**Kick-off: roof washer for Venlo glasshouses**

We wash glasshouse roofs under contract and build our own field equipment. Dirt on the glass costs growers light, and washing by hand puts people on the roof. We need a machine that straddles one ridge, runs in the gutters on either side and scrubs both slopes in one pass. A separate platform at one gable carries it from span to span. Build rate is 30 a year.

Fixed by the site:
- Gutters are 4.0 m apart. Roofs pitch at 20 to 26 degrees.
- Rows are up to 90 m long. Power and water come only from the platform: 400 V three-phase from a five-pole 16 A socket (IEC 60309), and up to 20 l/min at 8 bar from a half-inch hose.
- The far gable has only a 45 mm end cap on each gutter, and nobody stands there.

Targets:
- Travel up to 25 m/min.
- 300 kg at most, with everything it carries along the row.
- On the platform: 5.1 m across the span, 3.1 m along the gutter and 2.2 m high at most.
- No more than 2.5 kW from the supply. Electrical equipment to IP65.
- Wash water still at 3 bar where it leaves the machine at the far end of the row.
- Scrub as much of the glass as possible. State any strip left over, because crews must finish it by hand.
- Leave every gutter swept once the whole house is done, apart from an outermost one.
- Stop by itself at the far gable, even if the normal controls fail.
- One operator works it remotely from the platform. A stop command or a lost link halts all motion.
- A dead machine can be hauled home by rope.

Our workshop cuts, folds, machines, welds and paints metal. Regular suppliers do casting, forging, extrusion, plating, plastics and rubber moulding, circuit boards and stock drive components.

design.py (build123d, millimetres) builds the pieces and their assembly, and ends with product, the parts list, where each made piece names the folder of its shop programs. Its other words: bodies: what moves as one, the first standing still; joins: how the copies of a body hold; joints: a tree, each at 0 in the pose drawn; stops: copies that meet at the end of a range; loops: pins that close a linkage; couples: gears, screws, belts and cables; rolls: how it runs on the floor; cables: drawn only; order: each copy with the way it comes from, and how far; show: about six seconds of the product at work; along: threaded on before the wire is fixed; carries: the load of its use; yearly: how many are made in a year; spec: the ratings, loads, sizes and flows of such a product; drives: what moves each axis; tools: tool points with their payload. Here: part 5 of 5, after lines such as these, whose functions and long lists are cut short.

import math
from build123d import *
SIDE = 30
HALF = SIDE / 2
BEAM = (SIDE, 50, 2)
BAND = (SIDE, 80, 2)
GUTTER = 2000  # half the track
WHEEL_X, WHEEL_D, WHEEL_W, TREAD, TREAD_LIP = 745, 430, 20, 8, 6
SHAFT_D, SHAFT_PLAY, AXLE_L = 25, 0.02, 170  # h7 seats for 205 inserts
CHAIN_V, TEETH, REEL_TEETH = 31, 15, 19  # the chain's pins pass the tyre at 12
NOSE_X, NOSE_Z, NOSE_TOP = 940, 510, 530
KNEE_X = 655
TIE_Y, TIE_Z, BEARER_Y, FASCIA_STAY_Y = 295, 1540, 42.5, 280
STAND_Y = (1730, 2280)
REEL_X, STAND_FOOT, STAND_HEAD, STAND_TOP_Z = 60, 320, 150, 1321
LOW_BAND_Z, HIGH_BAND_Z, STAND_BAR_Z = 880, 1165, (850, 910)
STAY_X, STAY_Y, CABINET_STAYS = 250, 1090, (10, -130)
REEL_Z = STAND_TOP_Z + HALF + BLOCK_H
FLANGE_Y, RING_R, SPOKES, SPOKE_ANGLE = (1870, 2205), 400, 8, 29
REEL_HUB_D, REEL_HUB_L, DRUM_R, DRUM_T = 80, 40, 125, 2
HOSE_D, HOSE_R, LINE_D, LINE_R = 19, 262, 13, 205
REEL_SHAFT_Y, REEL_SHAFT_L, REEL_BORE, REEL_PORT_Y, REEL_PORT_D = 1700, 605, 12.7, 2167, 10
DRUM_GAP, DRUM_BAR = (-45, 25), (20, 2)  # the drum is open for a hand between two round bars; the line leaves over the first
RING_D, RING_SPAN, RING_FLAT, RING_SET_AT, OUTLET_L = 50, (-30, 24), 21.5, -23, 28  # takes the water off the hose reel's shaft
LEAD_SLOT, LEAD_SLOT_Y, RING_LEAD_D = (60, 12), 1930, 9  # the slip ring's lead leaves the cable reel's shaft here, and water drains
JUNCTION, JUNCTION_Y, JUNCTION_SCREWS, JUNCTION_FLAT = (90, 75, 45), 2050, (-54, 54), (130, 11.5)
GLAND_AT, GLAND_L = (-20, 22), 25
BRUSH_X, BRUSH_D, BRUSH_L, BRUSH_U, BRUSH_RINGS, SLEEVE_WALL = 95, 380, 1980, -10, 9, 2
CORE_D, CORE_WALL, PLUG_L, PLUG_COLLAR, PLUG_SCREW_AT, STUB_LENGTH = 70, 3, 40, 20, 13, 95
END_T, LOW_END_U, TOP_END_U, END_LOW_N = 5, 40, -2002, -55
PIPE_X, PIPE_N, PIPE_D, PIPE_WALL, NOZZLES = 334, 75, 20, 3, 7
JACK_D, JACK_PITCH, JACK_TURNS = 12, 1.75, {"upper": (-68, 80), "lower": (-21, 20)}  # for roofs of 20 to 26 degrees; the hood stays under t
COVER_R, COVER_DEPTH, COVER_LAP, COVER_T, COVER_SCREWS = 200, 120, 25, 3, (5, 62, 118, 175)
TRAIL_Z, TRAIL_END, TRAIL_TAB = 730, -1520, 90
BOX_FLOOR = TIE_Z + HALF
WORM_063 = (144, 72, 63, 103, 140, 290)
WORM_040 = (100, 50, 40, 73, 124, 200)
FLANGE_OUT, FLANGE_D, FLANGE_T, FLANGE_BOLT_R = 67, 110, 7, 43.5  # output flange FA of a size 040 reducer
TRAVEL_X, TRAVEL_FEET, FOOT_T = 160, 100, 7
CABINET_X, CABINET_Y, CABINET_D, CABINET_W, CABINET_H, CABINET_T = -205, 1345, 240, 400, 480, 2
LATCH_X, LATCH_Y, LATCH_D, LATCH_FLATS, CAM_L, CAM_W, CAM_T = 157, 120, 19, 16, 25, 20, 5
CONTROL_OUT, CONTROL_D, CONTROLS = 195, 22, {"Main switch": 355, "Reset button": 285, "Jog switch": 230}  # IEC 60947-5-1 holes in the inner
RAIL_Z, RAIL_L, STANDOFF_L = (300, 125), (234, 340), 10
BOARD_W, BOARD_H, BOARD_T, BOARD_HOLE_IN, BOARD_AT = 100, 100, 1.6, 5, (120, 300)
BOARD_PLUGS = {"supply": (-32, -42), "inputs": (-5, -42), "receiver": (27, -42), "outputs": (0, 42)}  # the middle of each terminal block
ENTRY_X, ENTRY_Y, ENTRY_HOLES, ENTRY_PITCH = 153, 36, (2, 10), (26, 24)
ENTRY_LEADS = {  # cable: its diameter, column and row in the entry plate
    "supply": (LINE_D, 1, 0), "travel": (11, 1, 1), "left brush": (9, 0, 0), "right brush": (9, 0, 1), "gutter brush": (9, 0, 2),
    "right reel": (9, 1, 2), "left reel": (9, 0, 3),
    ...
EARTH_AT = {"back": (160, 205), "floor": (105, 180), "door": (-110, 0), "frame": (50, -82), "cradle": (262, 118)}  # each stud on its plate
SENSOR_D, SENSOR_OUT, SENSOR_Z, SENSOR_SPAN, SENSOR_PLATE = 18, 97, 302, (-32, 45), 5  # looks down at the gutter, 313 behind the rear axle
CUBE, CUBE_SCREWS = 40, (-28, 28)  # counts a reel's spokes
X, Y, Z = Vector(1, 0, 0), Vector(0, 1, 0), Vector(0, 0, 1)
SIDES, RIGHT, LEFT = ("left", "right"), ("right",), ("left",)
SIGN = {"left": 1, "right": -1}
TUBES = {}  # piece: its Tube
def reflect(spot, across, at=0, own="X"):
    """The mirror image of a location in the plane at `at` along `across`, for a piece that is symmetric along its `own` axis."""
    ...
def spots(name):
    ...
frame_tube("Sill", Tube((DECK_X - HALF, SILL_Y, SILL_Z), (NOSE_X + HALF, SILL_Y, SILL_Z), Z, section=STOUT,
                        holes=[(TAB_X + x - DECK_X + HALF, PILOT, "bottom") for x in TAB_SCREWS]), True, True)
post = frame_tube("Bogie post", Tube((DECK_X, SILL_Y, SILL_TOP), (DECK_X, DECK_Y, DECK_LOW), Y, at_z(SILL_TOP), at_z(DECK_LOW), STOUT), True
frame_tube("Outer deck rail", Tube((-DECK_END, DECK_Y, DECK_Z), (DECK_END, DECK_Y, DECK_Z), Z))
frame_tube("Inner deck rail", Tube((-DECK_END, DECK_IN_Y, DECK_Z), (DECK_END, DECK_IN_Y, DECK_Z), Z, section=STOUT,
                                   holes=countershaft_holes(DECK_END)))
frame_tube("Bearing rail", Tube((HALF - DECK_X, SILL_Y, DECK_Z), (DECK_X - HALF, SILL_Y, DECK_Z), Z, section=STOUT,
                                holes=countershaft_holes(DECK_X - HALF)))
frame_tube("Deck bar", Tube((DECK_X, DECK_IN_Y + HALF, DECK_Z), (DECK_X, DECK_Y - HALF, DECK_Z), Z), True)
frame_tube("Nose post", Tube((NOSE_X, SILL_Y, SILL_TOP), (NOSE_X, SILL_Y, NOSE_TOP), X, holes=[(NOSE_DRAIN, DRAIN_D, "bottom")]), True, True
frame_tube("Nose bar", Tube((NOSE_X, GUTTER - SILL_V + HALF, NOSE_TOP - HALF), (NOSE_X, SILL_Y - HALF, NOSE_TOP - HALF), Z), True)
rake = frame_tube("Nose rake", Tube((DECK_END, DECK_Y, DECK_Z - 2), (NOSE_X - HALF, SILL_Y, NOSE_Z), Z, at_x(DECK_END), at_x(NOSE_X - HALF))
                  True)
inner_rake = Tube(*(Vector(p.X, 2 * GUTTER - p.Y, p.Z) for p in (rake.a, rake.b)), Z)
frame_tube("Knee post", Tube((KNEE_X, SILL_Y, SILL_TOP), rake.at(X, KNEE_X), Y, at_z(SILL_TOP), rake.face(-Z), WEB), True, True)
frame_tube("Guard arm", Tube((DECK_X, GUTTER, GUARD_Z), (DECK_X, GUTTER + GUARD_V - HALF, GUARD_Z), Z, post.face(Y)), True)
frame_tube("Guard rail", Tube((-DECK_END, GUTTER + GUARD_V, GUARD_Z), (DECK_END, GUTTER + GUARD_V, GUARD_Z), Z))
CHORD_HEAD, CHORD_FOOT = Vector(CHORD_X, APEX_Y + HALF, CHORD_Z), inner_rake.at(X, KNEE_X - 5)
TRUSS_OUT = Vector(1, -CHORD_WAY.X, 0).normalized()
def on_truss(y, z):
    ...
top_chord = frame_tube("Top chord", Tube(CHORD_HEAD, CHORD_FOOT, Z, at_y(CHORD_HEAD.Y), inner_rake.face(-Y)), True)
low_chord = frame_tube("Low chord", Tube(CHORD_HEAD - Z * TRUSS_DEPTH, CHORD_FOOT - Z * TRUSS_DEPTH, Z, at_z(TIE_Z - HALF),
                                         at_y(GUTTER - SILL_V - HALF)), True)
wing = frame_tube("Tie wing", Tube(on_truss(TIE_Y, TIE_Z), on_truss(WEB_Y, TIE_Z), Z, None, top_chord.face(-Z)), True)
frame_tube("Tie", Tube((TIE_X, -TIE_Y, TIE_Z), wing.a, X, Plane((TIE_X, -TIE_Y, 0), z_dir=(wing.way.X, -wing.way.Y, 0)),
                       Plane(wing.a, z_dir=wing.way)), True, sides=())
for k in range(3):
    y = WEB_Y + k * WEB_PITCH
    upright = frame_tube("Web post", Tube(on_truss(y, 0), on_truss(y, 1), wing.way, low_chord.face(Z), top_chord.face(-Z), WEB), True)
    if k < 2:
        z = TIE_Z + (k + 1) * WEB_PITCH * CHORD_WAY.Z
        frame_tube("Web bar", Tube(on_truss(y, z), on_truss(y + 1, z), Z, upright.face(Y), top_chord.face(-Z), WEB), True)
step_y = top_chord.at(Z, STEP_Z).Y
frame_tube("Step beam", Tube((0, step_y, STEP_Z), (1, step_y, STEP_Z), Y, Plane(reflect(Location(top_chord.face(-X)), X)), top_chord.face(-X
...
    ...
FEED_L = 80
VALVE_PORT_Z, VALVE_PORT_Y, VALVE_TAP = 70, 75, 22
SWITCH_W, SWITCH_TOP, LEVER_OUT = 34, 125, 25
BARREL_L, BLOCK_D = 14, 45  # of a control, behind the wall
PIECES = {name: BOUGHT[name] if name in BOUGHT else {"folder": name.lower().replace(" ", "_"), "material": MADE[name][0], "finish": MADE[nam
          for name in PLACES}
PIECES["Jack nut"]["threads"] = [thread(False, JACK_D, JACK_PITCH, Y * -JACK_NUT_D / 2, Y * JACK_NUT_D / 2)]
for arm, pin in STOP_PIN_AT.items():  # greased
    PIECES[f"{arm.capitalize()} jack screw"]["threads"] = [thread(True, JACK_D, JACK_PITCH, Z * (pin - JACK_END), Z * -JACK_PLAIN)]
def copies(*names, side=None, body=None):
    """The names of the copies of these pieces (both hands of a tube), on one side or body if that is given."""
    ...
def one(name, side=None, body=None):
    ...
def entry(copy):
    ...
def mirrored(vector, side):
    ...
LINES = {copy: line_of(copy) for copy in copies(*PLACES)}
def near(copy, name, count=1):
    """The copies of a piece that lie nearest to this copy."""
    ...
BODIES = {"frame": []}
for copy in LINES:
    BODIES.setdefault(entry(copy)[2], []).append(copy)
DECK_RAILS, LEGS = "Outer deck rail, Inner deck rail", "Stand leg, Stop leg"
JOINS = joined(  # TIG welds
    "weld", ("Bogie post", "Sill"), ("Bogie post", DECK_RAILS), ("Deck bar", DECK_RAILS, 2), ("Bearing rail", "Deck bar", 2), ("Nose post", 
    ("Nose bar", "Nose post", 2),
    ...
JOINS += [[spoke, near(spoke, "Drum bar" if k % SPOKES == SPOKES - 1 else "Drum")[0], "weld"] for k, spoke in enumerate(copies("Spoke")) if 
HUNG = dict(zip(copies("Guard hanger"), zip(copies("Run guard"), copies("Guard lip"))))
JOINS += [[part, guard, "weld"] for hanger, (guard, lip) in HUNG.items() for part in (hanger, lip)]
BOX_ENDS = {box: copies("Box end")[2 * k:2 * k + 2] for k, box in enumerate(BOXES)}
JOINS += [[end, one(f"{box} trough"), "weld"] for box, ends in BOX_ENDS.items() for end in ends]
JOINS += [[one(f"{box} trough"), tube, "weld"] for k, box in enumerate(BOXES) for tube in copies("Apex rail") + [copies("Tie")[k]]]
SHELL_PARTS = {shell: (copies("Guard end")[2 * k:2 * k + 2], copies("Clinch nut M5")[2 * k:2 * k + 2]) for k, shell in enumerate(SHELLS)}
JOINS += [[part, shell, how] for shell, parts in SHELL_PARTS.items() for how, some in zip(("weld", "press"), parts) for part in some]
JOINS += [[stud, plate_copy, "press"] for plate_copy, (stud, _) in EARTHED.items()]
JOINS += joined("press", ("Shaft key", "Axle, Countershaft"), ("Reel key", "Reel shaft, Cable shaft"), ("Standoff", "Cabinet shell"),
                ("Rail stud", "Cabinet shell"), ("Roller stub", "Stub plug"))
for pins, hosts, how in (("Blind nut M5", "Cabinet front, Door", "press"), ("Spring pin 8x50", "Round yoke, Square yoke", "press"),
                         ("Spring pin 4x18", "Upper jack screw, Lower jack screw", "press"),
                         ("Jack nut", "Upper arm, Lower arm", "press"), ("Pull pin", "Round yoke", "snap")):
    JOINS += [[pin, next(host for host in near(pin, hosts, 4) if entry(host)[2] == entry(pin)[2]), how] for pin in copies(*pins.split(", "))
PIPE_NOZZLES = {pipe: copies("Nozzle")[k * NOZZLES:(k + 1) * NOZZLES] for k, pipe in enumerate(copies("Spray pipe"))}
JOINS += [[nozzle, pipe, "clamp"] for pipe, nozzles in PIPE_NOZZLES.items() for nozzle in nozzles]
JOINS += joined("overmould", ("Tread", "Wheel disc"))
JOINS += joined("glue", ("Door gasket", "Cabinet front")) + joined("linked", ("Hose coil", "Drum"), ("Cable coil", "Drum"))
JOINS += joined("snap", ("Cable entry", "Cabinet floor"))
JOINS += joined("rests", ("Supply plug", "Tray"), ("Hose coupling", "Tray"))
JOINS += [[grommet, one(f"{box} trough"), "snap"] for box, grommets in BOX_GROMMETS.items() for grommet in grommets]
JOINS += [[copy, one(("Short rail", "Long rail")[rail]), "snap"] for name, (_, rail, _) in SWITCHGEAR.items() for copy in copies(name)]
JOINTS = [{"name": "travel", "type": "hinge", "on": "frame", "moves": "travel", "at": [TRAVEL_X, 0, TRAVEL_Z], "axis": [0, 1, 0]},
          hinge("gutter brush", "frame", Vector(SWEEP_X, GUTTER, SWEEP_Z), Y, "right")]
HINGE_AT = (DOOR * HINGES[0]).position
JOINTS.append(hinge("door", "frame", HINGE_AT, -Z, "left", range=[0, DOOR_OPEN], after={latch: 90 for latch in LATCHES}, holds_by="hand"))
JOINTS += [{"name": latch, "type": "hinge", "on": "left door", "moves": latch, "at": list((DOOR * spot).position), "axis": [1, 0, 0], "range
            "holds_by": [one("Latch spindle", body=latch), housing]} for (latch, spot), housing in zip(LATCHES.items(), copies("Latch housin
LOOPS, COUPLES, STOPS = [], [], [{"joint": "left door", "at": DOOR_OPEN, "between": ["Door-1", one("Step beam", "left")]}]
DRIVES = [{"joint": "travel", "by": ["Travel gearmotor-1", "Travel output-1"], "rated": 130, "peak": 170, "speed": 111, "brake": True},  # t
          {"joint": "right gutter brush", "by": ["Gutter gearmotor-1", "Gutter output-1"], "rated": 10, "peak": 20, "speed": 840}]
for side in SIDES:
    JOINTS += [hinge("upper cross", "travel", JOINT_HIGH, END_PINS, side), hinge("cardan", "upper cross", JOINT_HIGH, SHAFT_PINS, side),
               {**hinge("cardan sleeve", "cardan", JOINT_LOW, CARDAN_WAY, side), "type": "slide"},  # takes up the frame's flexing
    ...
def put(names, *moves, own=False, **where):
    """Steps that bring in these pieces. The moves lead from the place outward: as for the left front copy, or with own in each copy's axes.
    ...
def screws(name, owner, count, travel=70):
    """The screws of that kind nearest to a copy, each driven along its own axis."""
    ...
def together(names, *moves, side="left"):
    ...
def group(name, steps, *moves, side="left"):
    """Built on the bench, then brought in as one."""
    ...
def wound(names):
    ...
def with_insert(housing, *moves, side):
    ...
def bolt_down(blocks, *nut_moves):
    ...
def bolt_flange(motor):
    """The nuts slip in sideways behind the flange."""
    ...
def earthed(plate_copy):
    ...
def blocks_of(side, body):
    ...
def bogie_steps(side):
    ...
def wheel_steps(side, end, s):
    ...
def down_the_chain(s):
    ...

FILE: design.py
def drive_steps(side):
    def on(names, *bodies):
        return [copy for body in bodies for copy in copies(*names.split(", "), side=side, body=body)]

    joint, mine = "Round yoke, Square yoke, Joint cross, Lower boot, Upper boot", dict(side=side, body="countershaft")
    steps = together(on(joint, "travel", "upper cross", "cardan"), Y * 35, Z * 350, side=side) + put(on("Spring pin 8x50", "travel"), END_PINS * -60)
    steps += put("Cardan bar", CARDAN_WAY * 300, X * 100, side=side) + put(on("Spring pin 8x50", "cardan"), Z * 60, own=True)
    half = put("Cardan tube", side=side) + put("Cardan sleeve", CARDAN_WAY * -50, side=side) + put("Cardan stub", CARDAN_WAY * 50, side=side)
    half += together(on(joint, "cardan sleeve", "lower cross", "countershaft"), CARDAN_WAY * 100, side=side)
    half += put(on("Spring pin 8x50", "cardan sleeve"), Z * 60, own=True)
    steps += group(f"{side} lower shaft", half, CARDAN_WAY * 110, Z * -600, side=side)
    blocks = blocks_of(**mine)
    shaft = put("Countershaft", **mine) + put("Shaft key", X * 30, own=True, **mine) + put("Sprocket", Z * -240, own=True, **mine)
    shaft += put("Set screw M6x10", Z * 30, own=True, **mine)
    shaft += with_insert(blocks[0], Y * -100, side=side) + with_insert(blocks[1], Y * 60, side=side)
    steps += group(f"{side} countershaft", shaft, Y * 24.5, Z * -700, side=side) + bolt_down(blocks, Z * 25) + put("Pull pin", Z * 65, own=True, **mine)
    for hanger, s in zip(copies("Guard hanger", side=side), (1, -1)):
        guard, lip = HUNG[hanger]
        steps += group(hanger.lower(), put([guard]) + put([hanger, lip], Z * 30), down_the_chain(s) * 110, Z * -700, side=side)
        steps += screws("Tapping screw 4.8x13", hanger, 2, 30)
    return steps


def cradle_steps(side):
    mine, roller = dict(side=side, body="cradle"), dict(side=side, body="brush")
    steps = put("Upper end plate", **mine) + earthed(one("Upper end plate", side)) + put("Spine, Cradle rail", DOWN_SLOPE * 100, **mine)
    steps += put("Lower end plate", DOWN_SLOPE * 100, **mine) + put("Slotted lug, Pivot lug", OFF_GLASS * 100, **mine)
    steps += together(copies("Brush gearmotor", "Brush output", side=side), DOWN_SLOPE * -100, side=side) + bolt_flange(one("Brush gearmotor", side))
    core = put("Roller core", **roller) + put("Drive plug", DOWN_SLOPE * -60, **roller) + put("Stub plug", DOWN_SLOPE * 60, **roller)
    core += put("Roller stub", DOWN_SLOPE * 60, **roller) + put("Brush sleeve", DOWN_SLOPE * (BRUSH_L + STUB_LENGTH + 20), **roller)
    steps += group(f"{side} roller", core + put("Cap screw M6x16", Z * 180, own=True, **roller), DOWN_SLOPE * 40, OFF_GLASS * -450, side=side)
    steps += put("Set screw M6x10", Z * 200, own=True, **roller)
    steps += together(copies("Flange bearing", "Flange insert", "Flange grub screw", side=side), DOWN_SLOPE * 70, side=side)
    steps += put("Hexagon bolt M14x40", Z * 50, own=True, **mine)
    steps += put("Lock nut M14", DOWN_SLOPE * -22, OFF_GLASS * -250, **mine) + put("Upper hood", OFF_GLASS * 250, **mine)
    steps += put("Lower hood", OFF_GLASS * 250, **mine) + put("Tapping screw 4.8x13", Z * 60, own=True, **mine)
    for k, pipe in enumerate(copies("Spray pipe", side=side)):
        inside_first = sorted(zip(NOZZLE_U, PIPE_NOZZLES[pipe]), key=lambda item: abs(item[0]))
        nozzles = [step for u, nozzle in inside_first for step in put([nozzle], DOWN_SLOPE * math.copysign(CRADLE_L / 2 + 30 - abs(u), u))]
        steps += group(f"{side} spray pipe {k + 1}", put([pipe]) + nozzles, X * (100 - 200 * k))
    steps += put("Pipe plug, Pipe inlet", Z * 40, own=True, **mine)
    steps = jack_steps(side, "upper") + jack_steps(side, "lower") + put("Star knob", Z * 60, own=True, side=side) + group(f"{side} cradle", steps, Z * -1300)
    steps += put("Nylon washer M10", Y * 60, **mine) + put("Nylon washer M10", Y * 130, X * 700, side=side, body="upper arm")
    return steps + put("Cap screw M10x55, Lock nut M10", Z * 70, own=True, side=side)


def jack_steps(side, arm):
    """Arm, nut and screw go up into the sleeve as one; the crank is pinned on above its cap."""
    slides, turns = dict(side=side, body=f"{arm} arm"), dict(side=side, body=f"{arm} crank")
    bench = put(f"{arm.capitalize()} arm", **slides) + put("Jack nut", X * 40, **slides) + put(f"{arm.capitalize()} jack screw", Z * 180, **turns)
    collar_pin, crank_pin = copies("Spring pin 4x18", **turns)
    bench += put("Jack collar", Z * -TUBES[f"{arm.capitalize()} arm"].length, **turns) + put([collar_pin], X * 40)
    steps = group(f"{side} {arm} jack", bench, Z * -(TUBES[f"{arm.capitalize()} sleeve"].length + 40))
    return steps + put("Nylon washer M10", Z * 25, **turns) + put("Crank", Z * 25, **turns) + put([crank_pin], X * 40)


GAP_WAY = Plane(REEL * Rot(0, 0, sum(DRUM_GAP) / 2)).x_dir  # out through the middle of a drum's gap


def reel_steps(side):
    mine, motor = dict(side=side, body="reel"), one("Reel gearmotor", side)
    hubs, rings, spokes = (copies(name, **mine) for name in ("Reel hub", "Reel ring", "Spoke"))
    reel = put(hubs[:1]) + put(spokes[:SPOKES], Y * -60) + put(rings[:1], Y * -60) + put("Drum", Y * 100, **mine) + put("Drum bar", Y * 330, **mine)
    reel += put(spokes[SPOKES:], Y * 60) + put([hubs[1], rings[1]], Y * 60)
    if side == "right":
        seals = [{"put": [seal], "in_place": "opened"} for seal in copies("Port seal")]
        reel += group("port ring", put("Port ring") + seals, GAP_WAY * 450, side=side)
    shaft = put("Reel shaft, Cable shaft", **mine) + put("Reel key", X * 30, own=True, **mine)
    reel += group(f"{side} reel shaft", shaft, Y * -620, side=side) + put("Junction box", GAP_WAY * 450, **mine)
    reel += put("Hose outlet, Cap screw M5x12", Z * 130, own=True, **mine)
    reel += put("Reel sprocket", Y * -150, **mine) + put("Set screw M6x10", Z * 30, own=True, **mine)
    blocks = blocks_of(**mine)
    reel += with_insert(blocks[0], Y * -80, side=side) + with_insert(blocks[1], Y * 60, side=side) + put("Screw plug", Z * 40, own=True, **mine)
    steps = together([motor, one("Reel output", side)], Y * -70, Z * -15, X * -400, side=side) + screws("Washer M8", motor, 4, 60) + bolt_flange(motor)
    steps += put("Reel sensor", Y * -60, side=side) + screws("Tapping screw 4.8x13", one("Reel sensor", side), 2, 60)
    steps += put("Torque limiter", Y * 100, side=side) + put("Cap screw M6x16", Z * 60, own=True, side=side, body="reel motor")
    steps += group(f"{side} reel", reel, Z * 900) + bolt_down(blocks[:1], Z * -25, Y * -150) + bolt_down(blocks[1:], Z * -25, Y * 150)
    steps += wound(copies("Reel chain", side=side))
    for shell in copies("Chain guard", side=side):
        (low, high), nuts = SHELL_PARTS[shell]
        bench = put([shell]) + put(nuts, Z * 15, own=True) + put([low], Z * -30) + put([high], Z * 30)
        steps += group(shell.lower(), bench, X * 300 * entry(shell)[4][0], side=side)
    steps += put("Cap screw M5x12", Z * 45, own=True, side=side, body="frame")
    feed = copies("Slip ring", "Slip ring rotor", "Rotary union", "Rotary union rotor", side=side)
    steps += together(feed, Y * -25, Z * 400, side=side)
    return steps + wound(copies("Hose coil", "Cable coil", side=side))


def cabinet_steps():
    steps = put("Cabinet shell") + put("Standoff, Rail stud", X * -40) + earthed("Cabinet shell-1") + put("Cabinet floor", Z * -60)
    steps += earthed("Cabinet floor-1") + put("Cabinet roof", Z * 60)
    steps += group("cabinet front", put("Cabinet front") + put("Blind nut M5", X * -30, body="frame"), X * 60) + put("Cable entry", Z * -40)
    steps += put("Signal lamp, Aerial", Z * 40) + put("Lamp nut, Aerial nut", Z * -130, X * 300)
    return group("cabinet", steps, Z * 600) + put("Stay spacer", Z * -60) + put("Cap screw M8x65",
            Z * -80) + put(near("Cabinet floor-1", "Lock nut M8", 4), Z * 60, X * 400)


def door_steps():
    """The door slides on with its cams behind the frame, and its hinges are screwed down."""
    steps = put("Door") + put("Door panel", X * -30) + earthed("Door panel-1") + put("Blind nut M5", X * -30, body="left door")
    for pieces in (("Hinge base", "Hinge leaf"), ("Latch housing", "Latch spindle")):
        steps += [step for halves in zip(*map(copies, pieces)) for step in together(list(halves), X * 30)]
    steps += put("Latch nut", X * -30) + put("Latch cam", X * -30)
    steps += [step for body in ("left door", *LATCHES) for step in put("Cap screw M5x12", Z * 30, own=True, body=body)]
    fixed = [screw for screw in near("Door-1", "Cap screw M5x12", 10) if entry(screw)[2] == "frame"]
    return group("door", steps, Y * (OPENING[0] / 2 - LATCH_X - CAM_L - 0.3), X * 60) + put(fixed, X * 30)


ORDER = put("Middle tie") + put("Upper sleeve", Y * 60) + put([near(sleeve, "Sleeve cap")[0] for sleeve in copies("Upper sleeve")], Z * 30)
ORDER += put([boss for sleeve in copies("Upper sleeve") for boss in near(sleeve, "Clamp boss")], Y * 60) + put("Apex rail", Z * 100)
ORDER += put("Apex bar", Z * 100)
ORDER += put("Bearer", X * 200) + put("Tie", X * 200) + put("Fascia stay", X * 200) + put("Tie wing", Y * 300) + put("Top chord", Z * 300)
ORDER += put("Low chord", Z * -300) + put("Web post", TRUSS_OUT * 150) + put("Web bar", TRUSS_OUT * 150) + put("Step beam", Z * 700)
ORDER += put("Brace stub", TRUSS_OUT * 100) + put("Loop post", TRUSS_OUT * 100) + put("Loop bar", TRUSS_OUT * 100) + put("Loop end", TRUSS_OUT * 100)
for side in SIDES:
    ORDER += group(f"{side} bogie", bogie_steps(side), Y * 500, side=side)
ORDER += put("Nose brace", Z * -900) + put("Stand base", Z * 300) + put("Front strut, Rear strut", Z * 600) + put(LEGS, Z * 300)
ORDER += put("Stand top, Guard top", Z * 100)
ORDER += [step for band in copies("Low band", "High band", "Guard band")
          for step in put([band], Y * (100 if abs(LINES[band][0].Y) > GUTTER else -100))]
ORDER += put("Tray", Y * 620) + put("Stand bar", X * 150) + put("Stand stay, Cabinet stay", Z * -100) + put("Motor plate", Y * -100)
ORDER += put("Hub collar", Y * 60) + earthed("Motor plate-1") + put("Torque bracket", Y * -100)
ORDER += put("Arm strut", Z * 300) + put("Trailing arm", X * -300) + put("Fascia", X * 60)
for box in BOXES:
    ORDER += group(f"{box.lower()} box", put(f"{box} trough") + put(BOX_ENDS[box], Z * 320), Z * 330)
ORDER += put("Grommet", Z * -30) + put("Block spacer, Bearer spacer", Z * 40, own=True)
ORDER += together(copies("Travel gearmotor", "Travel output"), Z * 350) + put("Water valve", Z * 350)
ORDER += screws("Cap screw M8x50", "Travel gearmotor-1", 8) + put(near("Travel gearmotor-1", "Lock nut M8", 4), Z * 13, Y * 60, Z * 350)
for side in SIDES:
    ORDER += drive_steps(side) + wheel_steps(side, "front", 1) + wheel_steps(side, "rear", -1)  # the long guards need the wheels' room to slide in
    ORDER += wound(copies("Front chain", "Rear chain", side=side)) + cradle_steps(side) + reel_steps(side)
cowl = put("Cowl plate") + put("Cowl band", Y * 100) + together(copies("Gutter gearmotor", "Gutter output"), Y * -100, side="right")
cowl += bolt_flange("Gutter gearmotor-1")
cowl += put("Gutter brush", Y * 250) + put("End washer", Y * 200, body="gutter brush") + put("Cap screw M6x16", Y * 200, body="gutter brush")
cowl += put("Cowl cover", Y * 100) + screws("Tapping screw 4.8x13", "Cowl cover-1", len(COVER_SCREWS), 40)
ORDER += group("gutter brush", cowl, Y * 400, side="right") + screws("Washer M8", "Cowl plate-1", 2, 30) + screws("Cap screw M8x50", "Cowl plate-1", 2)
ORDER += put("Arm spacer", Z * 50, own=True)
ORDER += screws("Lock nut M8", "Arm spacer-1", 2) + cabinet_steps()
ORDER += put("Short rail, Long rail, Controller board", X * 300) + put("Pan screw M3x5, Rail nut", X * 300) + put(", ".join(SWITCHGEAR), X * 300)
ORDER += put(", ".join(CONTROLS), Y * -40) + put("Switch block, Contact block", Y * 40, X * 200) + put("Door gasket", X * 40) + door_steps()
for lever in copies("Feeler rod", "Gable rod"):
    ORDER += together([*near(lever, "End switch"), lever], X * math.copysign(10, LINES[lever][0].X), Z * 300)
ORDER += put("Splash pad", X * -5, Z * 300) + put("End washer", X * -30, body="frame") + put("Cap screw M5x45, Cap screw M5x20", Z * 50, own=True)
ORDER += put("Gable sensor", Z * 60) + put("Sensor nut", Z * 50, own=True) + put("Stop button", Z * 60, own=True)
ORDER += put("Front lid, Rear lid", Z * 100)
ORDER += put("Supply plug, Hose coupling", Z * 40, X * 400)


def done(steps):
    return [copy for step in steps for copy in step.get("put", []) + done(step.get("steps", []))]


ORDER += put([copy for copy in copies("Tapping screw 4.8x13") if copy not in done(ORDER)], Z * 30, own=True)


# ---------------------------------------------------------------- Cables and hoses

# 400 V, three phases, N and PE, 5.6 A: from the platform's 16 A breaker, 30 mA residual-current device and stop button through the cable coil,
#   the junction box, the slip ring and the main switch to the main breaker (10 A).
#   Behind the main contactor (12 A): the inverter (2.2 A) feeds the travel motor (1.6 A) and lifts its brake, by one cable;
#   five starters (2.4 A each) feed two roof brushes (1.1 A), the gutter brush (0.6 A) and two reels (0.45 A), by a cable each.
# 24 V, 2.5 A: from the power supply, on L1 from the breaker and N from the main switch, to the controller board, both relays, the sensors and the radio receiver.
#   Stop: both stop buttons and the receiver's two stop contacts, which also open when the link is lost, lie in the safety relay's two channels.
#     It drops the contactor, which cuts every motor and lets the brake fall. Only the reset button or the handset's start key brings it back.
#   Far end: each side's gable sensor, on only while it sees the gutter, lies in series with that side's rear end switch in one channel of the
#     limit relay. A lost echo, a broken lead or a bent rod takes the inverter's torque away and lets the brake fall, whatever the board does:
#     from 25 m/min the machine stands within 150, and the sensors lead the axle by 313. Held to "home", the handset or jog switch bridges it.
#   Platform: the front end switches break the inverter's homeward command. The board counts the way, and creeps the last 2 m at 8 m/min.
#   Board inputs, through the terminal row: two front end switches, travel encoder, two reel sensors, the signal contacts of both relays and the
#     starters' fault contacts; and the receiver's three channels, with the jog switch beside two of them. A reel that stands stops the travel.
#   Board outputs (1 A each), through the terminal row: inverter forward, reverse and creep, brush starters, reel starters, water valve (0.33 A),
#     signal lamp (0.13 A).
# 5 V, 60 mA: from the board's regulator to its controller.
# PE goes from the main switch's earth terminal to the terminal row and the stud in the cabinet, and on by leads of their own to door and frame; in each motor's cable to its case, and from the brush motors to their cradles.
#   The cable reel has it from the junction box, by the slip ring's rotor.
# The cabinet's 45 W leave through its 0.8 m2 of wall, at 10 K over the air.
# Water, 17 l/min, 8 bar at the platform and 3 at the nozzles: hose coil, reel shaft, rotary union, valve, four spray pipes.
# Cables and hoses are tied to the tubes that they follow every 300; the ties aren't drawn

BEND_TIMES, BUNDLE_R, UNDER_Z, WIRE_X, PLUG_H = 3.4, 20, 1120, CABINET_X + 140, 7
BEAM_RUN_Y, TIE_RUN_Z = step_y - HALF - BUNDLE_R, TIE_Z - HALF - BUNDLE_R
BEAM_RUN_Z = top_chord.at(Y, BEAM_RUN_Y).Z - 12


def way_point(body, point, way):
    return [body, [round(v, 1) for v in point], [round(v, 3) for v in way]]


def lead(d, corners, finish="black rubber", body="frame", last=None):
    """A cable along straight runs with rounded corners; its last run may lie on another body."""
    points = [Vector(corner) for corner in corners]
    ways = [(b - a).normalized() for a, b in zip(points, points[1:])]
    cuts = [0, *(BEND_TIMES * d * math.tan(math.radians(u.get_angle(v)) / 2) + 1 for u, v in zip(ways, ways[1:])), 0]
    through = []
    for k, way in enumerate(ways):
        on, room = last if last and k == len(ways) - 1 else body, (points[k + 1] - points[k]).length
        share = min(1, (room - 1) / (cuts[k] + cuts[k + 1] or 1))
        through += [way_point(on, point, way) for point in (points[k] + way * cuts[k] * share, points[k + 1] - way * cuts[k + 1] * share)]
    if last:  # the run before it hangs free, with slack for the joint
        del through[-3]
    return {"d": d, "finish": finish, "through": through}


def lane(trunk, shift):
    """A way beside the trunk's middle line, which starts so far aside and follows every corner."""
    ways = [(b - a).normalized() for a, b in zip(trunk, trunk[1:])]
    points = [trunk[0] + Vector(shift)]
    for corner, way, onward in zip(trunk[1:], ways, ways[1:] + ways[-1:]):
        points.append(points[-1] + way * ((corner - points[-1]).dot(way + onward) / way.dot(way + onward)))
    return points


def turned_to(points, sx=1, sy=1):
    return [Vector(p.X * sx, p.Y * sy, p.Z) for p in map(Vector, points)]


def inside_truss(y, z, gap=0):
    return on_truss(y, z) - TRUSS_OUT * (HALF + BUNDLE_R + gap)


def up_the_truss(gap=0):
    """From the step beam up the front top chord and along the tie wing."""
    return [inside_truss(BEAM_RUN_Y, BEAM_RUN_Z, gap), inside_truss(top_chord.at(Z, TIE_RUN_Z + 12).Y, TIE_RUN_Z, gap),
            inside_truss(TIE_Y, TIE_RUN_Z, gap)]


def trunk(sx):
    """From under the cabinet, over the apex and down to the right step beam, along the front or the rear truss."""
    x, rise = CABINET_X + ENTRY_X + sx * BUNDLE_R, up_the_truss()
    start = [Vector(x, CABINET_Y - CABINET_W / 2 + 45, UNDER_Z), Vector(x, BEAM_RUN_Y, UNDER_Z), Vector(x, BEAM_RUN_Y, BEAM_RUN_Z)]
    return start + turned_to(rise, sx) + turned_to(rise[::-1], sx, -1)


def on_chord(y, d):
    return top_chord.at(Y, y) + top_chord.up * (HALF + d / 2 + 3)


def to_nose(gland, aside=0, d=6):
    """Down the left front top chord and along the inner rake to a switch or sensor on the nose."""
    on_rake = [inner_rake.at(X, x) + inner_rake.up * (HALF + d / 2 + 3) + Y * aside for x in (KNEE_X + 50, NOSE_X - 60)]
    down = [on_chord(y, d) + X * aside for y in (BEAM_RUN_Y - 15, CHORD_FOOT.Y - 70)]
    return [*down, *on_rake, Vector(gland.X, gland.Y, NOSE_TOP + 30), gland]


def on_leg(y, z, out=HALF + 5):
    """A point so far in front of the middle of the left stand's front legs."""
    point = STOP_LEG.at(Z, z) + STOP_LEG.up * out
    return Vector(point.X, y, point.Z)


def over_stand(y, k):
    """From y under the stand stay, down the inner front leg to the lower (0) or upper (1) stand bar."""
    x, z, beside = STAY_X + 5 - 10 * k, STAY_Z - BEAM[1] / 2 - 5, STAND_Y[0] - SIDE + 10 * k
    return [Vector(x, y, z), Vector(x, STAND_Y[0] - 80, z), on_leg(beside, z - 60), on_leg(beside, STAND_BAR_Z[k])]


def terminal(name, row, k=0, aside=0):
    """A point on the upper (1) or lower (-1) terminal shoulder of a device in the cabinet."""
    (_, height, depth), rail, places = SWITCHGEAR[name]
    return (BACK * Pos(places[k] + aside, RAIL_Z[rail] + row * 0.39 * height, CABINET_T + RAIL_H + 0.7 * depth)).position


def on_board(plug, aside=0):
    x, y = BOARD_PLUGS[plug]
    return (BACK * Pos(BOARD_AT[0] + x + aside, BOARD_AT[1] + y, STANDOFF_L + BOARD_T + PLUG_H)).position


def on_control(name, x=0, z=0):
    """A terminal on the back of a control's block."""
    return (BACK * CONTROL_SEATS[name]).position + Vector(x, CABINET_T + BLOCK_D, z)

def from_cabinet(name, end, drop=UNDER_Z):
    """From a terminal down through this cable's hole in the entry plate."""
    hole = (CABINET * Pos(ENTRY_X, ENTRY_Y, 0) * Pos(*ENTRY_AT[name])).position
    turn = Vector(end.X, hole.Y, end.Z) if name == "supply" else Vector(hole.X, end.Y, end.Z)
    return [end, turn, hole + Z * 16, Vector(hole.X, hole.Y, drop)]


def motor_end(spot, side="left", size=WORM_040, middle=-FLANGE_OUT, straight=70):
    """The last run into a motor's terminal box."""
    spot = spot if side == "left" else reflect(spot, Y, own="Y")
    return [(spot * Pos(terminal_box(size, middle) + X * out)).position for out in (straight, 0)]


def wire(d, start, end, finish):
    """A loop in front of the devices in the cabinet."""
    return lead(d, [start, Vector(WIRE_X, start.Y, start.Z), Vector(WIRE_X, end.Y, end.Z), end], finish)


def control_wire(d, start, end, finish):
    return lead(d, [start, Vector(start.X, end.Y, start.Z), Vector(start.X, end.Y, end.Z), end], finish)


def tail(d, start, way):
    """One arc from inside a drum, over its bar and into the coil's first turn: points and directions on the reel."""
    first, inward, flat = DRUM_R + DRUM_T + d / 2, way.cross(Z), Vector(start.X, start.Y)
    radius = (first ** 2 - flat.dot(flat)) / 2 / (first + flat.dot(inward))
    sweep = (flat + inward * radius).get_angle(-inward)
    return [(start + (inward - inward.rotate(Axis.Z, -angle)) * radius, way.rotate(Axis.Z, -angle)) for angle in (0, sweep / 2, sweep)]


def through_floor(box, k, x=0):
    """Up through one of an apex box's outlets."""
    hole = Vector(*BOX_OUTLETS[box][k], BOX_FLOOR) + X * x
    return hole - Z * 100, hole


FRONT_RUN, REAR_RUN = trunk(1), trunk(-1)
LANES = [(0, 0, 0)] + [Vector(12, 0, 0).rotate(Axis.Y, -k * 360 / 7) for k in range(7)]
SIGNALS = {name: terminal("Terminal row", -1, aside=11 * k - 60) for k, name in enumerate(list(ENTRY_LEADS)[-12:])}
STARTERS = {name: terminal("Motor starter", -1, k) for k, name in enumerate(("left brush", "right brush", "gutter brush", "right reel", "left reel"))}
ENDS = {"travel": terminal("Inverter", -1, aside=24), "supply": on_control("Main switch", -10, -10), **STARTERS, **SIGNALS}

motor_lead, motor_box = motor_end(TRAVEL, size=WORM_063, middle=0)
encoder = (TRAVEL * Pos(WORM_063[0] / 2 + WORM_063[5], WORM_063[2], 0)).position
coil_plug = (VALVE * Pos(32, 20, 135)).position
stop_gland, cube_gland = (STOP_AT * Pos(0, 34, 26)).position, (CUBE_AT * Pos(0, -CUBE / 2, CUBE / 2)).position
switch_gland = (FEELERS["feeler"] * Pos(0, SWITCH_TOP + 15, SWITCH_D / 2)).position
(sensor_gland,) = turned_to([(SENSOR * Pos(0, 0, SENSOR_SPAN[1])).position], -1)
TO_STOP = [on_leg(stop_gland.Y - 130, STAND_BAR_Z[0]), stop_gland - Y * 50, stop_gland]
BY_LEG_Y, UNDER_BAND_Z = STAND_Y[1] - HALF - 5, HIGH_BAND_Z - BAND[1] / 2 - 5
TO_CUBE = [on_leg(BY_LEG_Y - 35, STAND_BAR_Z[1]), on_leg(BY_LEG_Y - 35, STAND_BAR_Z[1] + 60), on_leg(BY_LEG_Y, STAND_BAR_Z[1] + 120, 0),
           on_leg(BY_LEG_Y, UNDER_BAND_Z, 0), Vector(cube_gland.X, cube_gland.Y, UNDER_BAND_Z), cube_gland]
slip_gland, union_barb = ((FEED * Pos(0, 0, FEED_L + out)).position for out in (18, 25))
(below_a, hole_a), (below_b, hole_b), (below_c, hole_c) = through_floor("Front", 0, -6), through_floor("Front", 0, 8), through_floor("Rear", 5)
left_reel, right_reel = (motor_end(REEL_MOTOR, side) for side in SIDES)
gutter_end = motor_end(COWL, "right")
OVER_CHORD = [inside_truss(BEAM_RUN_Y, BEAM_RUN_Z, 90), inside_truss(BEAM_RUN_Y - 50, BEAM_RUN_Z + 85)]
ARM_TOP = TRAIL_Z + BEAM[1] / 2 + 6
BOW_X, BOW_Y, BOW_Z, HOSE_BOW_X = 370, 30, TIE_RUN_Z - 35, 430  # cables and hoses hang untied to the cradles, with slack for the lowest setting
TO_BRUSH = {side: [Vector(BOW_X, SIGN[side] * y, BOW_Z) for y in (TIE_Y - 40, BOW_Y)] + [Vector(BRUSH_X + 120, SIGN[side] * BOW_Y, BOW_Z)]
            + motor_end(BRUSH_DRIVE, side, straight=140) for side in SIDES}


def to_right_stand(k, rest):
    """Along the right step beam, and down to the stand stay."""
    start, *onward = over_stand(STAY_Y - 15, k)
    return turned_to([Vector(start.X, start.Y, BEAM_RUN_Z + 10 * k), start, *onward, *rest], sy=-1)


def to_right_nose(gland, sx, aside=0):
    return turned_to([inside_truss(BEAM_RUN_Y - 140, BEAM_RUN_Z + 140 + aside), *to_nose(gland, aside)], sx, -1)


ROUTES = {  # trunk, lane, how many of the trunk's corners it follows, and its own way from there
    "travel": (FRONT_RUN, 0, 6, [below_a, Vector(hole_a.X, hole_a.Y, motor_box.Z), motor_lead, motor_box]),
    "encoder": (FRONT_RUN, 1, 6, [below_b, Vector(hole_b.X, hole_b.Y, encoder.Z), Vector(encoder.X + 40, hole_b.Y, encoder.Z), encoder + X * 40,
                                  encoder]),
    "left brush": (FRONT_RUN, 2, 6, TO_BRUSH["left"]),
    "right brush": (FRONT_RUN, 3, 7, TO_BRUSH["right"]),
    "right feeler": (FRONT_RUN, 4, 8, to_right_nose(switch_gland, 1)),
    "left feeler": (FRONT_RUN, 5, 3, OVER_CHORD + to_nose(switch_gland)),
    "right spokes": (FRONT_RUN, 6, 9, to_right_stand(1, TO_CUBE)),
    "right stop": (FRONT_RUN, 7, 9, to_right_stand(0, TO_STOP)),
    "right reel": (REAR_RUN, 0, 9, [Vector(right_reel[0].X - 60, -BEAM_RUN_Y, BEAM_RUN_Z), Vector(right_reel[0].X - 60, -BEAM_RUN_Y, UNDER_Z),
                                    right_reel[0] - X * 60, right_reel[1]]),
    "valve": (REAR_RUN, 1, 6, [below_c, Vector(hole_c.X, hole_c.Y, coil_plug.Z), Vector(coil_plug.X, hole_c.Y, coil_plug.Z), coil_plug]),
    "gutter brush": (REAR_RUN, 2, 8, turned_to([inside_truss(BEAM_RUN_Y - 200, BEAM_RUN_Z + 195), on_chord(BEAM_RUN_Y - 70, 9) + X * 18,
                                                on_chord(STAND_Y[0] - 60, 9) + X * 18, (NOSE_X - 180, TRAIL_Y, ARM_TOP),
                                                (-gutter_end[0].X - 150, TRAIL_Y, ARM_TOP), (-gutter_end[0].X, -gutter_end[0].Y, ARM_TOP)], -1, -1)
                                                + gutter_end[1:]),
    "right gable": (REAR_RUN, 3, 8, to_right_nose(sensor_gland, -1, 8)),
    "right gable feeler": (REAR_RUN, 4, 8, to_right_nose(switch_gland, -1)),
    "left gable feeler": (REAR_RUN, 5, 3, turned_to(OVER_CHORD + to_nose(switch_gland), -1)),
    "left gable": (REAR_RUN, 6, 3, turned_to([point + Z * 8 for point in OVER_CHORD] + to_nose(sensor_gland, 8), -1)),
}
PAST_DOOR_Y = CABINET_Y + CABINET_W / 2 + 7
SHORT_ROUTES = {  # how low it hangs under the cabinet, and its way
    "supply": (UNDER_Z - 45, [Vector(slip_gland.X, PAST_DOOR_Y, UNDER_Z - 45), Vector(slip_gland.X, PAST_DOOR_Y, slip_gland.Z), slip_gland]),
    "left reel": (UNDER_Z - 25, [left_reel[0] - X * 20 - Y * 130, left_reel[0] - X * 20, left_reel[1]]),
    "left stop": (UNDER_Z + 20, over_stand(PAST_DOOR_Y - 20, 0) + TO_STOP),
    "left spokes": (UNDER_Z + 10, over_stand(PAST_DOOR_Y, 1) + TO_CUBE),
}
CABLES = [lead(ENTRY_LEADS[name][0], from_cabinet(name, ENDS[name]) + lane(run, LANES[k])[:count] + rest,
               last=name.replace("brush", "cradle") if name in ("left brush", "right brush") else None)
          for name, (run, k, count, rest) in ROUTES.items()]
CABLES += [lead(ENTRY_LEADS[name][0], from_cabinet(name, ENDS[name], drop) + rest) for name, (drop, rest) in SHORT_ROUTES.items()]

POWER, NEUTRAL, CONTROL, EARTH = "black plastic", "#8fc1e8 plastic", "blue plastic", "green plastic"
lamp_foot, aerial_foot = ((CABINET * Pos(*at, ROOF_Z + CABINET_T - BARREL_L)).position for at in (LAMP_AT, AERIAL_AT))
aerial_socket = terminal("Radio receiver", 1, aside=16)
back_lug, floor_lug, door_lug, frame_lug, cradle_lug = ((stud * Pos(0, 0, 16)).position
                                                        for stud in (BACK_STUD, FLOOR_STUD, DOOR_STUD, FRAME_STUD, CRADLE_STUD))
DOOR_LOOP = [(back_lug.Y, back_lug.Z), (back_lug.Y, STAY_TOP + 25), (HINGE_AT.Y + 50, STAY_TOP + 25)]
CABLES += [control_wire(7, on_control("Main switch", 10, 10), terminal("Main breaker", -1, aside=20), POWER),
           control_wire(3, on_control("Main switch", -10, 12), terminal("Power supply", 1, aside=10), NEUTRAL),
           control_wire(4, on_control("Main switch", 18, -16), terminal("Terminal row", 1, aside=49), EARTH),
           wire(7, terminal("Main breaker", 1, aside=-20), terminal("Main contactor", 1), POWER),
           wire(5, terminal("Main breaker", 1, aside=10), terminal("Power supply", 1), POWER),
           wire(7, terminal("Main contactor", -1, aside=-16), terminal("Inverter", 1, aside=-20), POWER),
           *(wire(5, terminal("Main contactor", -1, aside=6 * k - 8), terminal("Motor starter", 1, k, -4), POWER) for k in range(len(STARTERS))),
           wire(4, terminal("Power supply", -1, aside=8), terminal("Terminal row", 1, aside=-36), CONTROL),
           wire(4, terminal("Power supply", -1, aside=-4), on_board("supply"), CONTROL),
           wire(3, terminal("Safety relay", 1, aside=-5), terminal("Main contactor", 1, aside=16), CONTROL),
           wire(5, terminal("Safety relay", 1, aside=5), terminal("Radio receiver", 1, aside=-14), CONTROL),
           wire(5, terminal("Safety relay", -1, aside=5), terminal("Terminal row", 1, aside=-58), CONTROL),
           control_wire(3, on_control("Reset button"), terminal("Safety relay", -1, aside=-6), CONTROL),
           control_wire(3, on_control("Jog switch"), terminal("Radio receiver", -1), CONTROL),
           wire(5, terminal("Limit relay", -1, aside=5), terminal("Terminal row", 1, aside=-47), CONTROL),
           wire(4, terminal("Limit relay", -1, aside=-5), terminal("Inverter", 1, aside=5), CONTROL),
           wire(3, terminal("Limit relay", 1), terminal("Radio receiver", 1, aside=-6), CONTROL),
           wire(7, terminal("Terminal row", 1, aside=15), on_board("inputs"), CONTROL),
           wire(5, terminal("Radio receiver", 1, aside=4), on_board("receiver"), CONTROL),
           wire(7, on_board("outputs", -2), terminal("Terminal row", 1, aside=37), CONTROL),
           wire(4, terminal("Terminal row", 1, aside=-3), terminal("Inverter", 1, aside=20), CONTROL),
           *(wire(3, terminal("Terminal row", 1, aside=-14), terminal("Motor starter", 1, k, 5), CONTROL) for k in range(len(STARTERS))),
           lead(4, [lamp_foot, Vector(lamp_foot.X, lamp_foot.Y, on_board("outputs").Z + 50), on_board("outputs", 11) + X * 120,
                    on_board("outputs", 11)], CONTROL),
           lead(5, [aerial_foot, aerial_foot - Z * 50, aerial_socket + Vector(45, 0, 50), aerial_socket + X * 45, aerial_socket], POWER),
           wire(4, terminal("Terminal row", 1, aside=60), back_lug, EARTH),
           lead(4, [back_lug, *(Vector(door_lug.X - 35, y, z) for y, z in DOOR_LOOP), door_lug - X * 20, door_lug], EARTH, last="left door"),
           lead(4, [floor_lug, Vector(floor_lug.X, floor_lug.Y, frame_lug.Z), Vector(frame_lug.X, floor_lug.Y, frame_lug.Z), frame_lug], EARTH)]
for side, out in (("left", terminal_box(WORM_040, 0).Y + 15), ("right", WORM_040[4] / 2 - WORM_040[2] - 1)):  # to the earth screw on the motor's near side
    motor_earth = (BRUSH_DRIVE * Pos(EARTH_AT["cradle"][1], out, -FLANGE_OUT)).position
    CABLES.append(lead(4, turned_to([cradle_lug, cradle_lug - DOWN_SLOPE * (FLANGE_OUT - 11), motor_earth], sy=SIGN[side]), EARTH, f"{side} cradle"))

BARB_L, BRANCH_D = 31, 15
for k, (x, y) in enumerate(BOX_OUTLETS["Rear"][:4]):  # valve to spray pipes
    side, s = "left" if y > 0 else "right", 1 if x > -TRAVEL_X else -1
    port, (below, _) = (VALVE * Pos(x + TRAVEL_X, math.copysign(VALVE_PORT_Y, y), VALVE_PORT_Z)).position, through_floor("Rear", k)
    barb, before = turned_to([(CRADLE * Pos(s * PIPE_X, TOP_END_U - END_T - BARB_L - out, PIPE_N)).position for out in (0, 60)], sy=SIGN[side])
    CABLES.append(lead(BRANCH_D, [port, Vector(x, y, port.Z), below, Vector(HOSE_BOW_X * s, y, below.Z), before, barb], last=f"{side} cradle"))
below, hole = through_floor("Rear", 4)
inlet = (VALVE * Pos(0, -VALVE_PORT_Y, VALVE_PORT_Z)).position
over_beam = turned_to([union_barb, union_barb - Y * 120, (union_barb.X, BEAM_RUN_Y + 20, BEAM_RUN_Z + 45)], sy=-1)
CABLES.append(lead(HOSE_D, over_beam + turned_to([p + Z * 45 * (k == 0) for k, p in enumerate(up_the_truss(BUNDLE_R + 12))], -1, -1)
                   + [below - Z * 30, Vector(hole.X, hole.Y, inlet.Z), inlet]))
# Each line's inner end leaves its drum over a round bar, bent nowhere tighter than three diameters
ring_gland, line_gland = ((REEL.inverse() * JUNCTION_AT * Pos(s * (JUNCTION[0] / 2 + GLAND_L), *GLAND_AT)).position for s in (-1, 1))
LINE_WAY = X.rotate(Axis.Z, -25)
TAILS = {"left": [(line_gland, Z)] + tail(LINE_D, line_gland + (Z + LINE_WAY) * BEND_TIMES * LINE_D, LINE_WAY),
         "right": tail(HOSE_D, Vector(RING_FLAT + OUTLET_L, 0, REEL_PORT_Y), X)}
for side, d, finish in (("left", LINE_D, "#e9a013 plastic"), ("right", HOSE_D, "black rubber")):
    ends = [turned_to([(REEL * Pos(point)).position, (REEL * Pos(way)).position - REEL.position], sy=SIGN[side]) for point, way in TAILS[side]]
    CABLES.append({"d": d, "finish": finish, "through": [way_point(f"{side} reel", *end) for end in ends]})
    _, end_d, _ = LINE_ENDS[side]  # and its outer end, parked on the tray; at work it runs from under the coil forward to the platform
    x, y, z = REEL_X - (LINE_R if side == "left" else HOSE_R), FLANGE_Y[0] + 50, TRAY_TOP + end_d / 2
    CABLES.append(lead(d, turned_to([(x, y, REEL_Z), (x, y, z + 110), (PARK_X, y, z), (PARK_X, PARK_Y, z)], sy=SIGN[side]), finish))
ring_lead = [ring_gland, ring_gland - Z * 14, (SHAFT_D / 2 + 2, 0, LEAD_SLOT_Y + 2), (0, 0, LEAD_SLOT_Y - 22), (0, 0, REEL_SHAFT_Y + 11)]
CABLES.append(lead(RING_LEAD_D, [(REEL * Pos(p)).position for p in ring_lead], POWER, "left reel"))  # wired to the box after the rotor is screwed in

WINDS = [round(360 * WHEEL_D / 2 / radius * REEL_TEETH / TEETH) for radius in (LINE_R, HOSE_R)]  # degrees that take in one wheel's turn of line
product = {
    "name": "Greenhouse roof washer for a 4 m gutter pitch",
    "yearly": 30,
    "pieces": PIECES,
    "bodies": BODIES,
    "joins": JOINS,
    "joints": JOINTS,
    "loops": LOOPS,
    "couples": COUPLES,
    "stops": STOPS,
    "drives": DRIVES,
    "rolls": {"along": [1, 0, 0], "wheels": [[f"{side} {end} wheel", one("Tread", side, f"{end} wheel")] for side in SIDES
                                             for end in ("front", "rear")], "driven_by": "left front wheel"},  # all four wheels drive
    "tools": [{"on": one("Brush sleeve", side), "at": mirrored((CRADLE * Pos(BRUSH_X, BRUSH_U - BRUSH_L / 2, -BRUSH_D / 2)).position, side),
               "payload_kg": 3} for side in SIDES],  # the water that a roller holds
    "carries": [{"on": [one("Drum", "right")], "newtons": 130}],  # the water in the hose
    "cables": CABLES,
    "order": ORDER,
    "show": [*({"move": {f"{side} {arm} crank": 360 * turns for side in SIDES for arm in JACK_TURNS}, "seconds": 2} for turns in (10, 0)),
             {"move": {"travel": 360, "left brush": 1800, "right brush": 1800, "right gutter brush": 1440, "left reel motor": WINDS[0],
                       "right reel motor": WINDS[1]}, "seconds": 4, "steady": True}],
    "spec": {"grams": 300000, "volts": 400, "watts": 2500, "ip": 65,
             "flows": [{"of": "water", "bar": 3, "bore": 2, "in": list((spots("Pipe inlet")[0] * Pos(0, 0, BARB_L - 3)).position),
                        "out": list((spots("Nozzle")[0] * Pos(35, 0, 0)).position)}],
             "loads": [{"in": pipe, "bar": 12} for pipe in copies("Spray pipe")] + [{"joint": "travel", "newton_metres": 130}]},
}
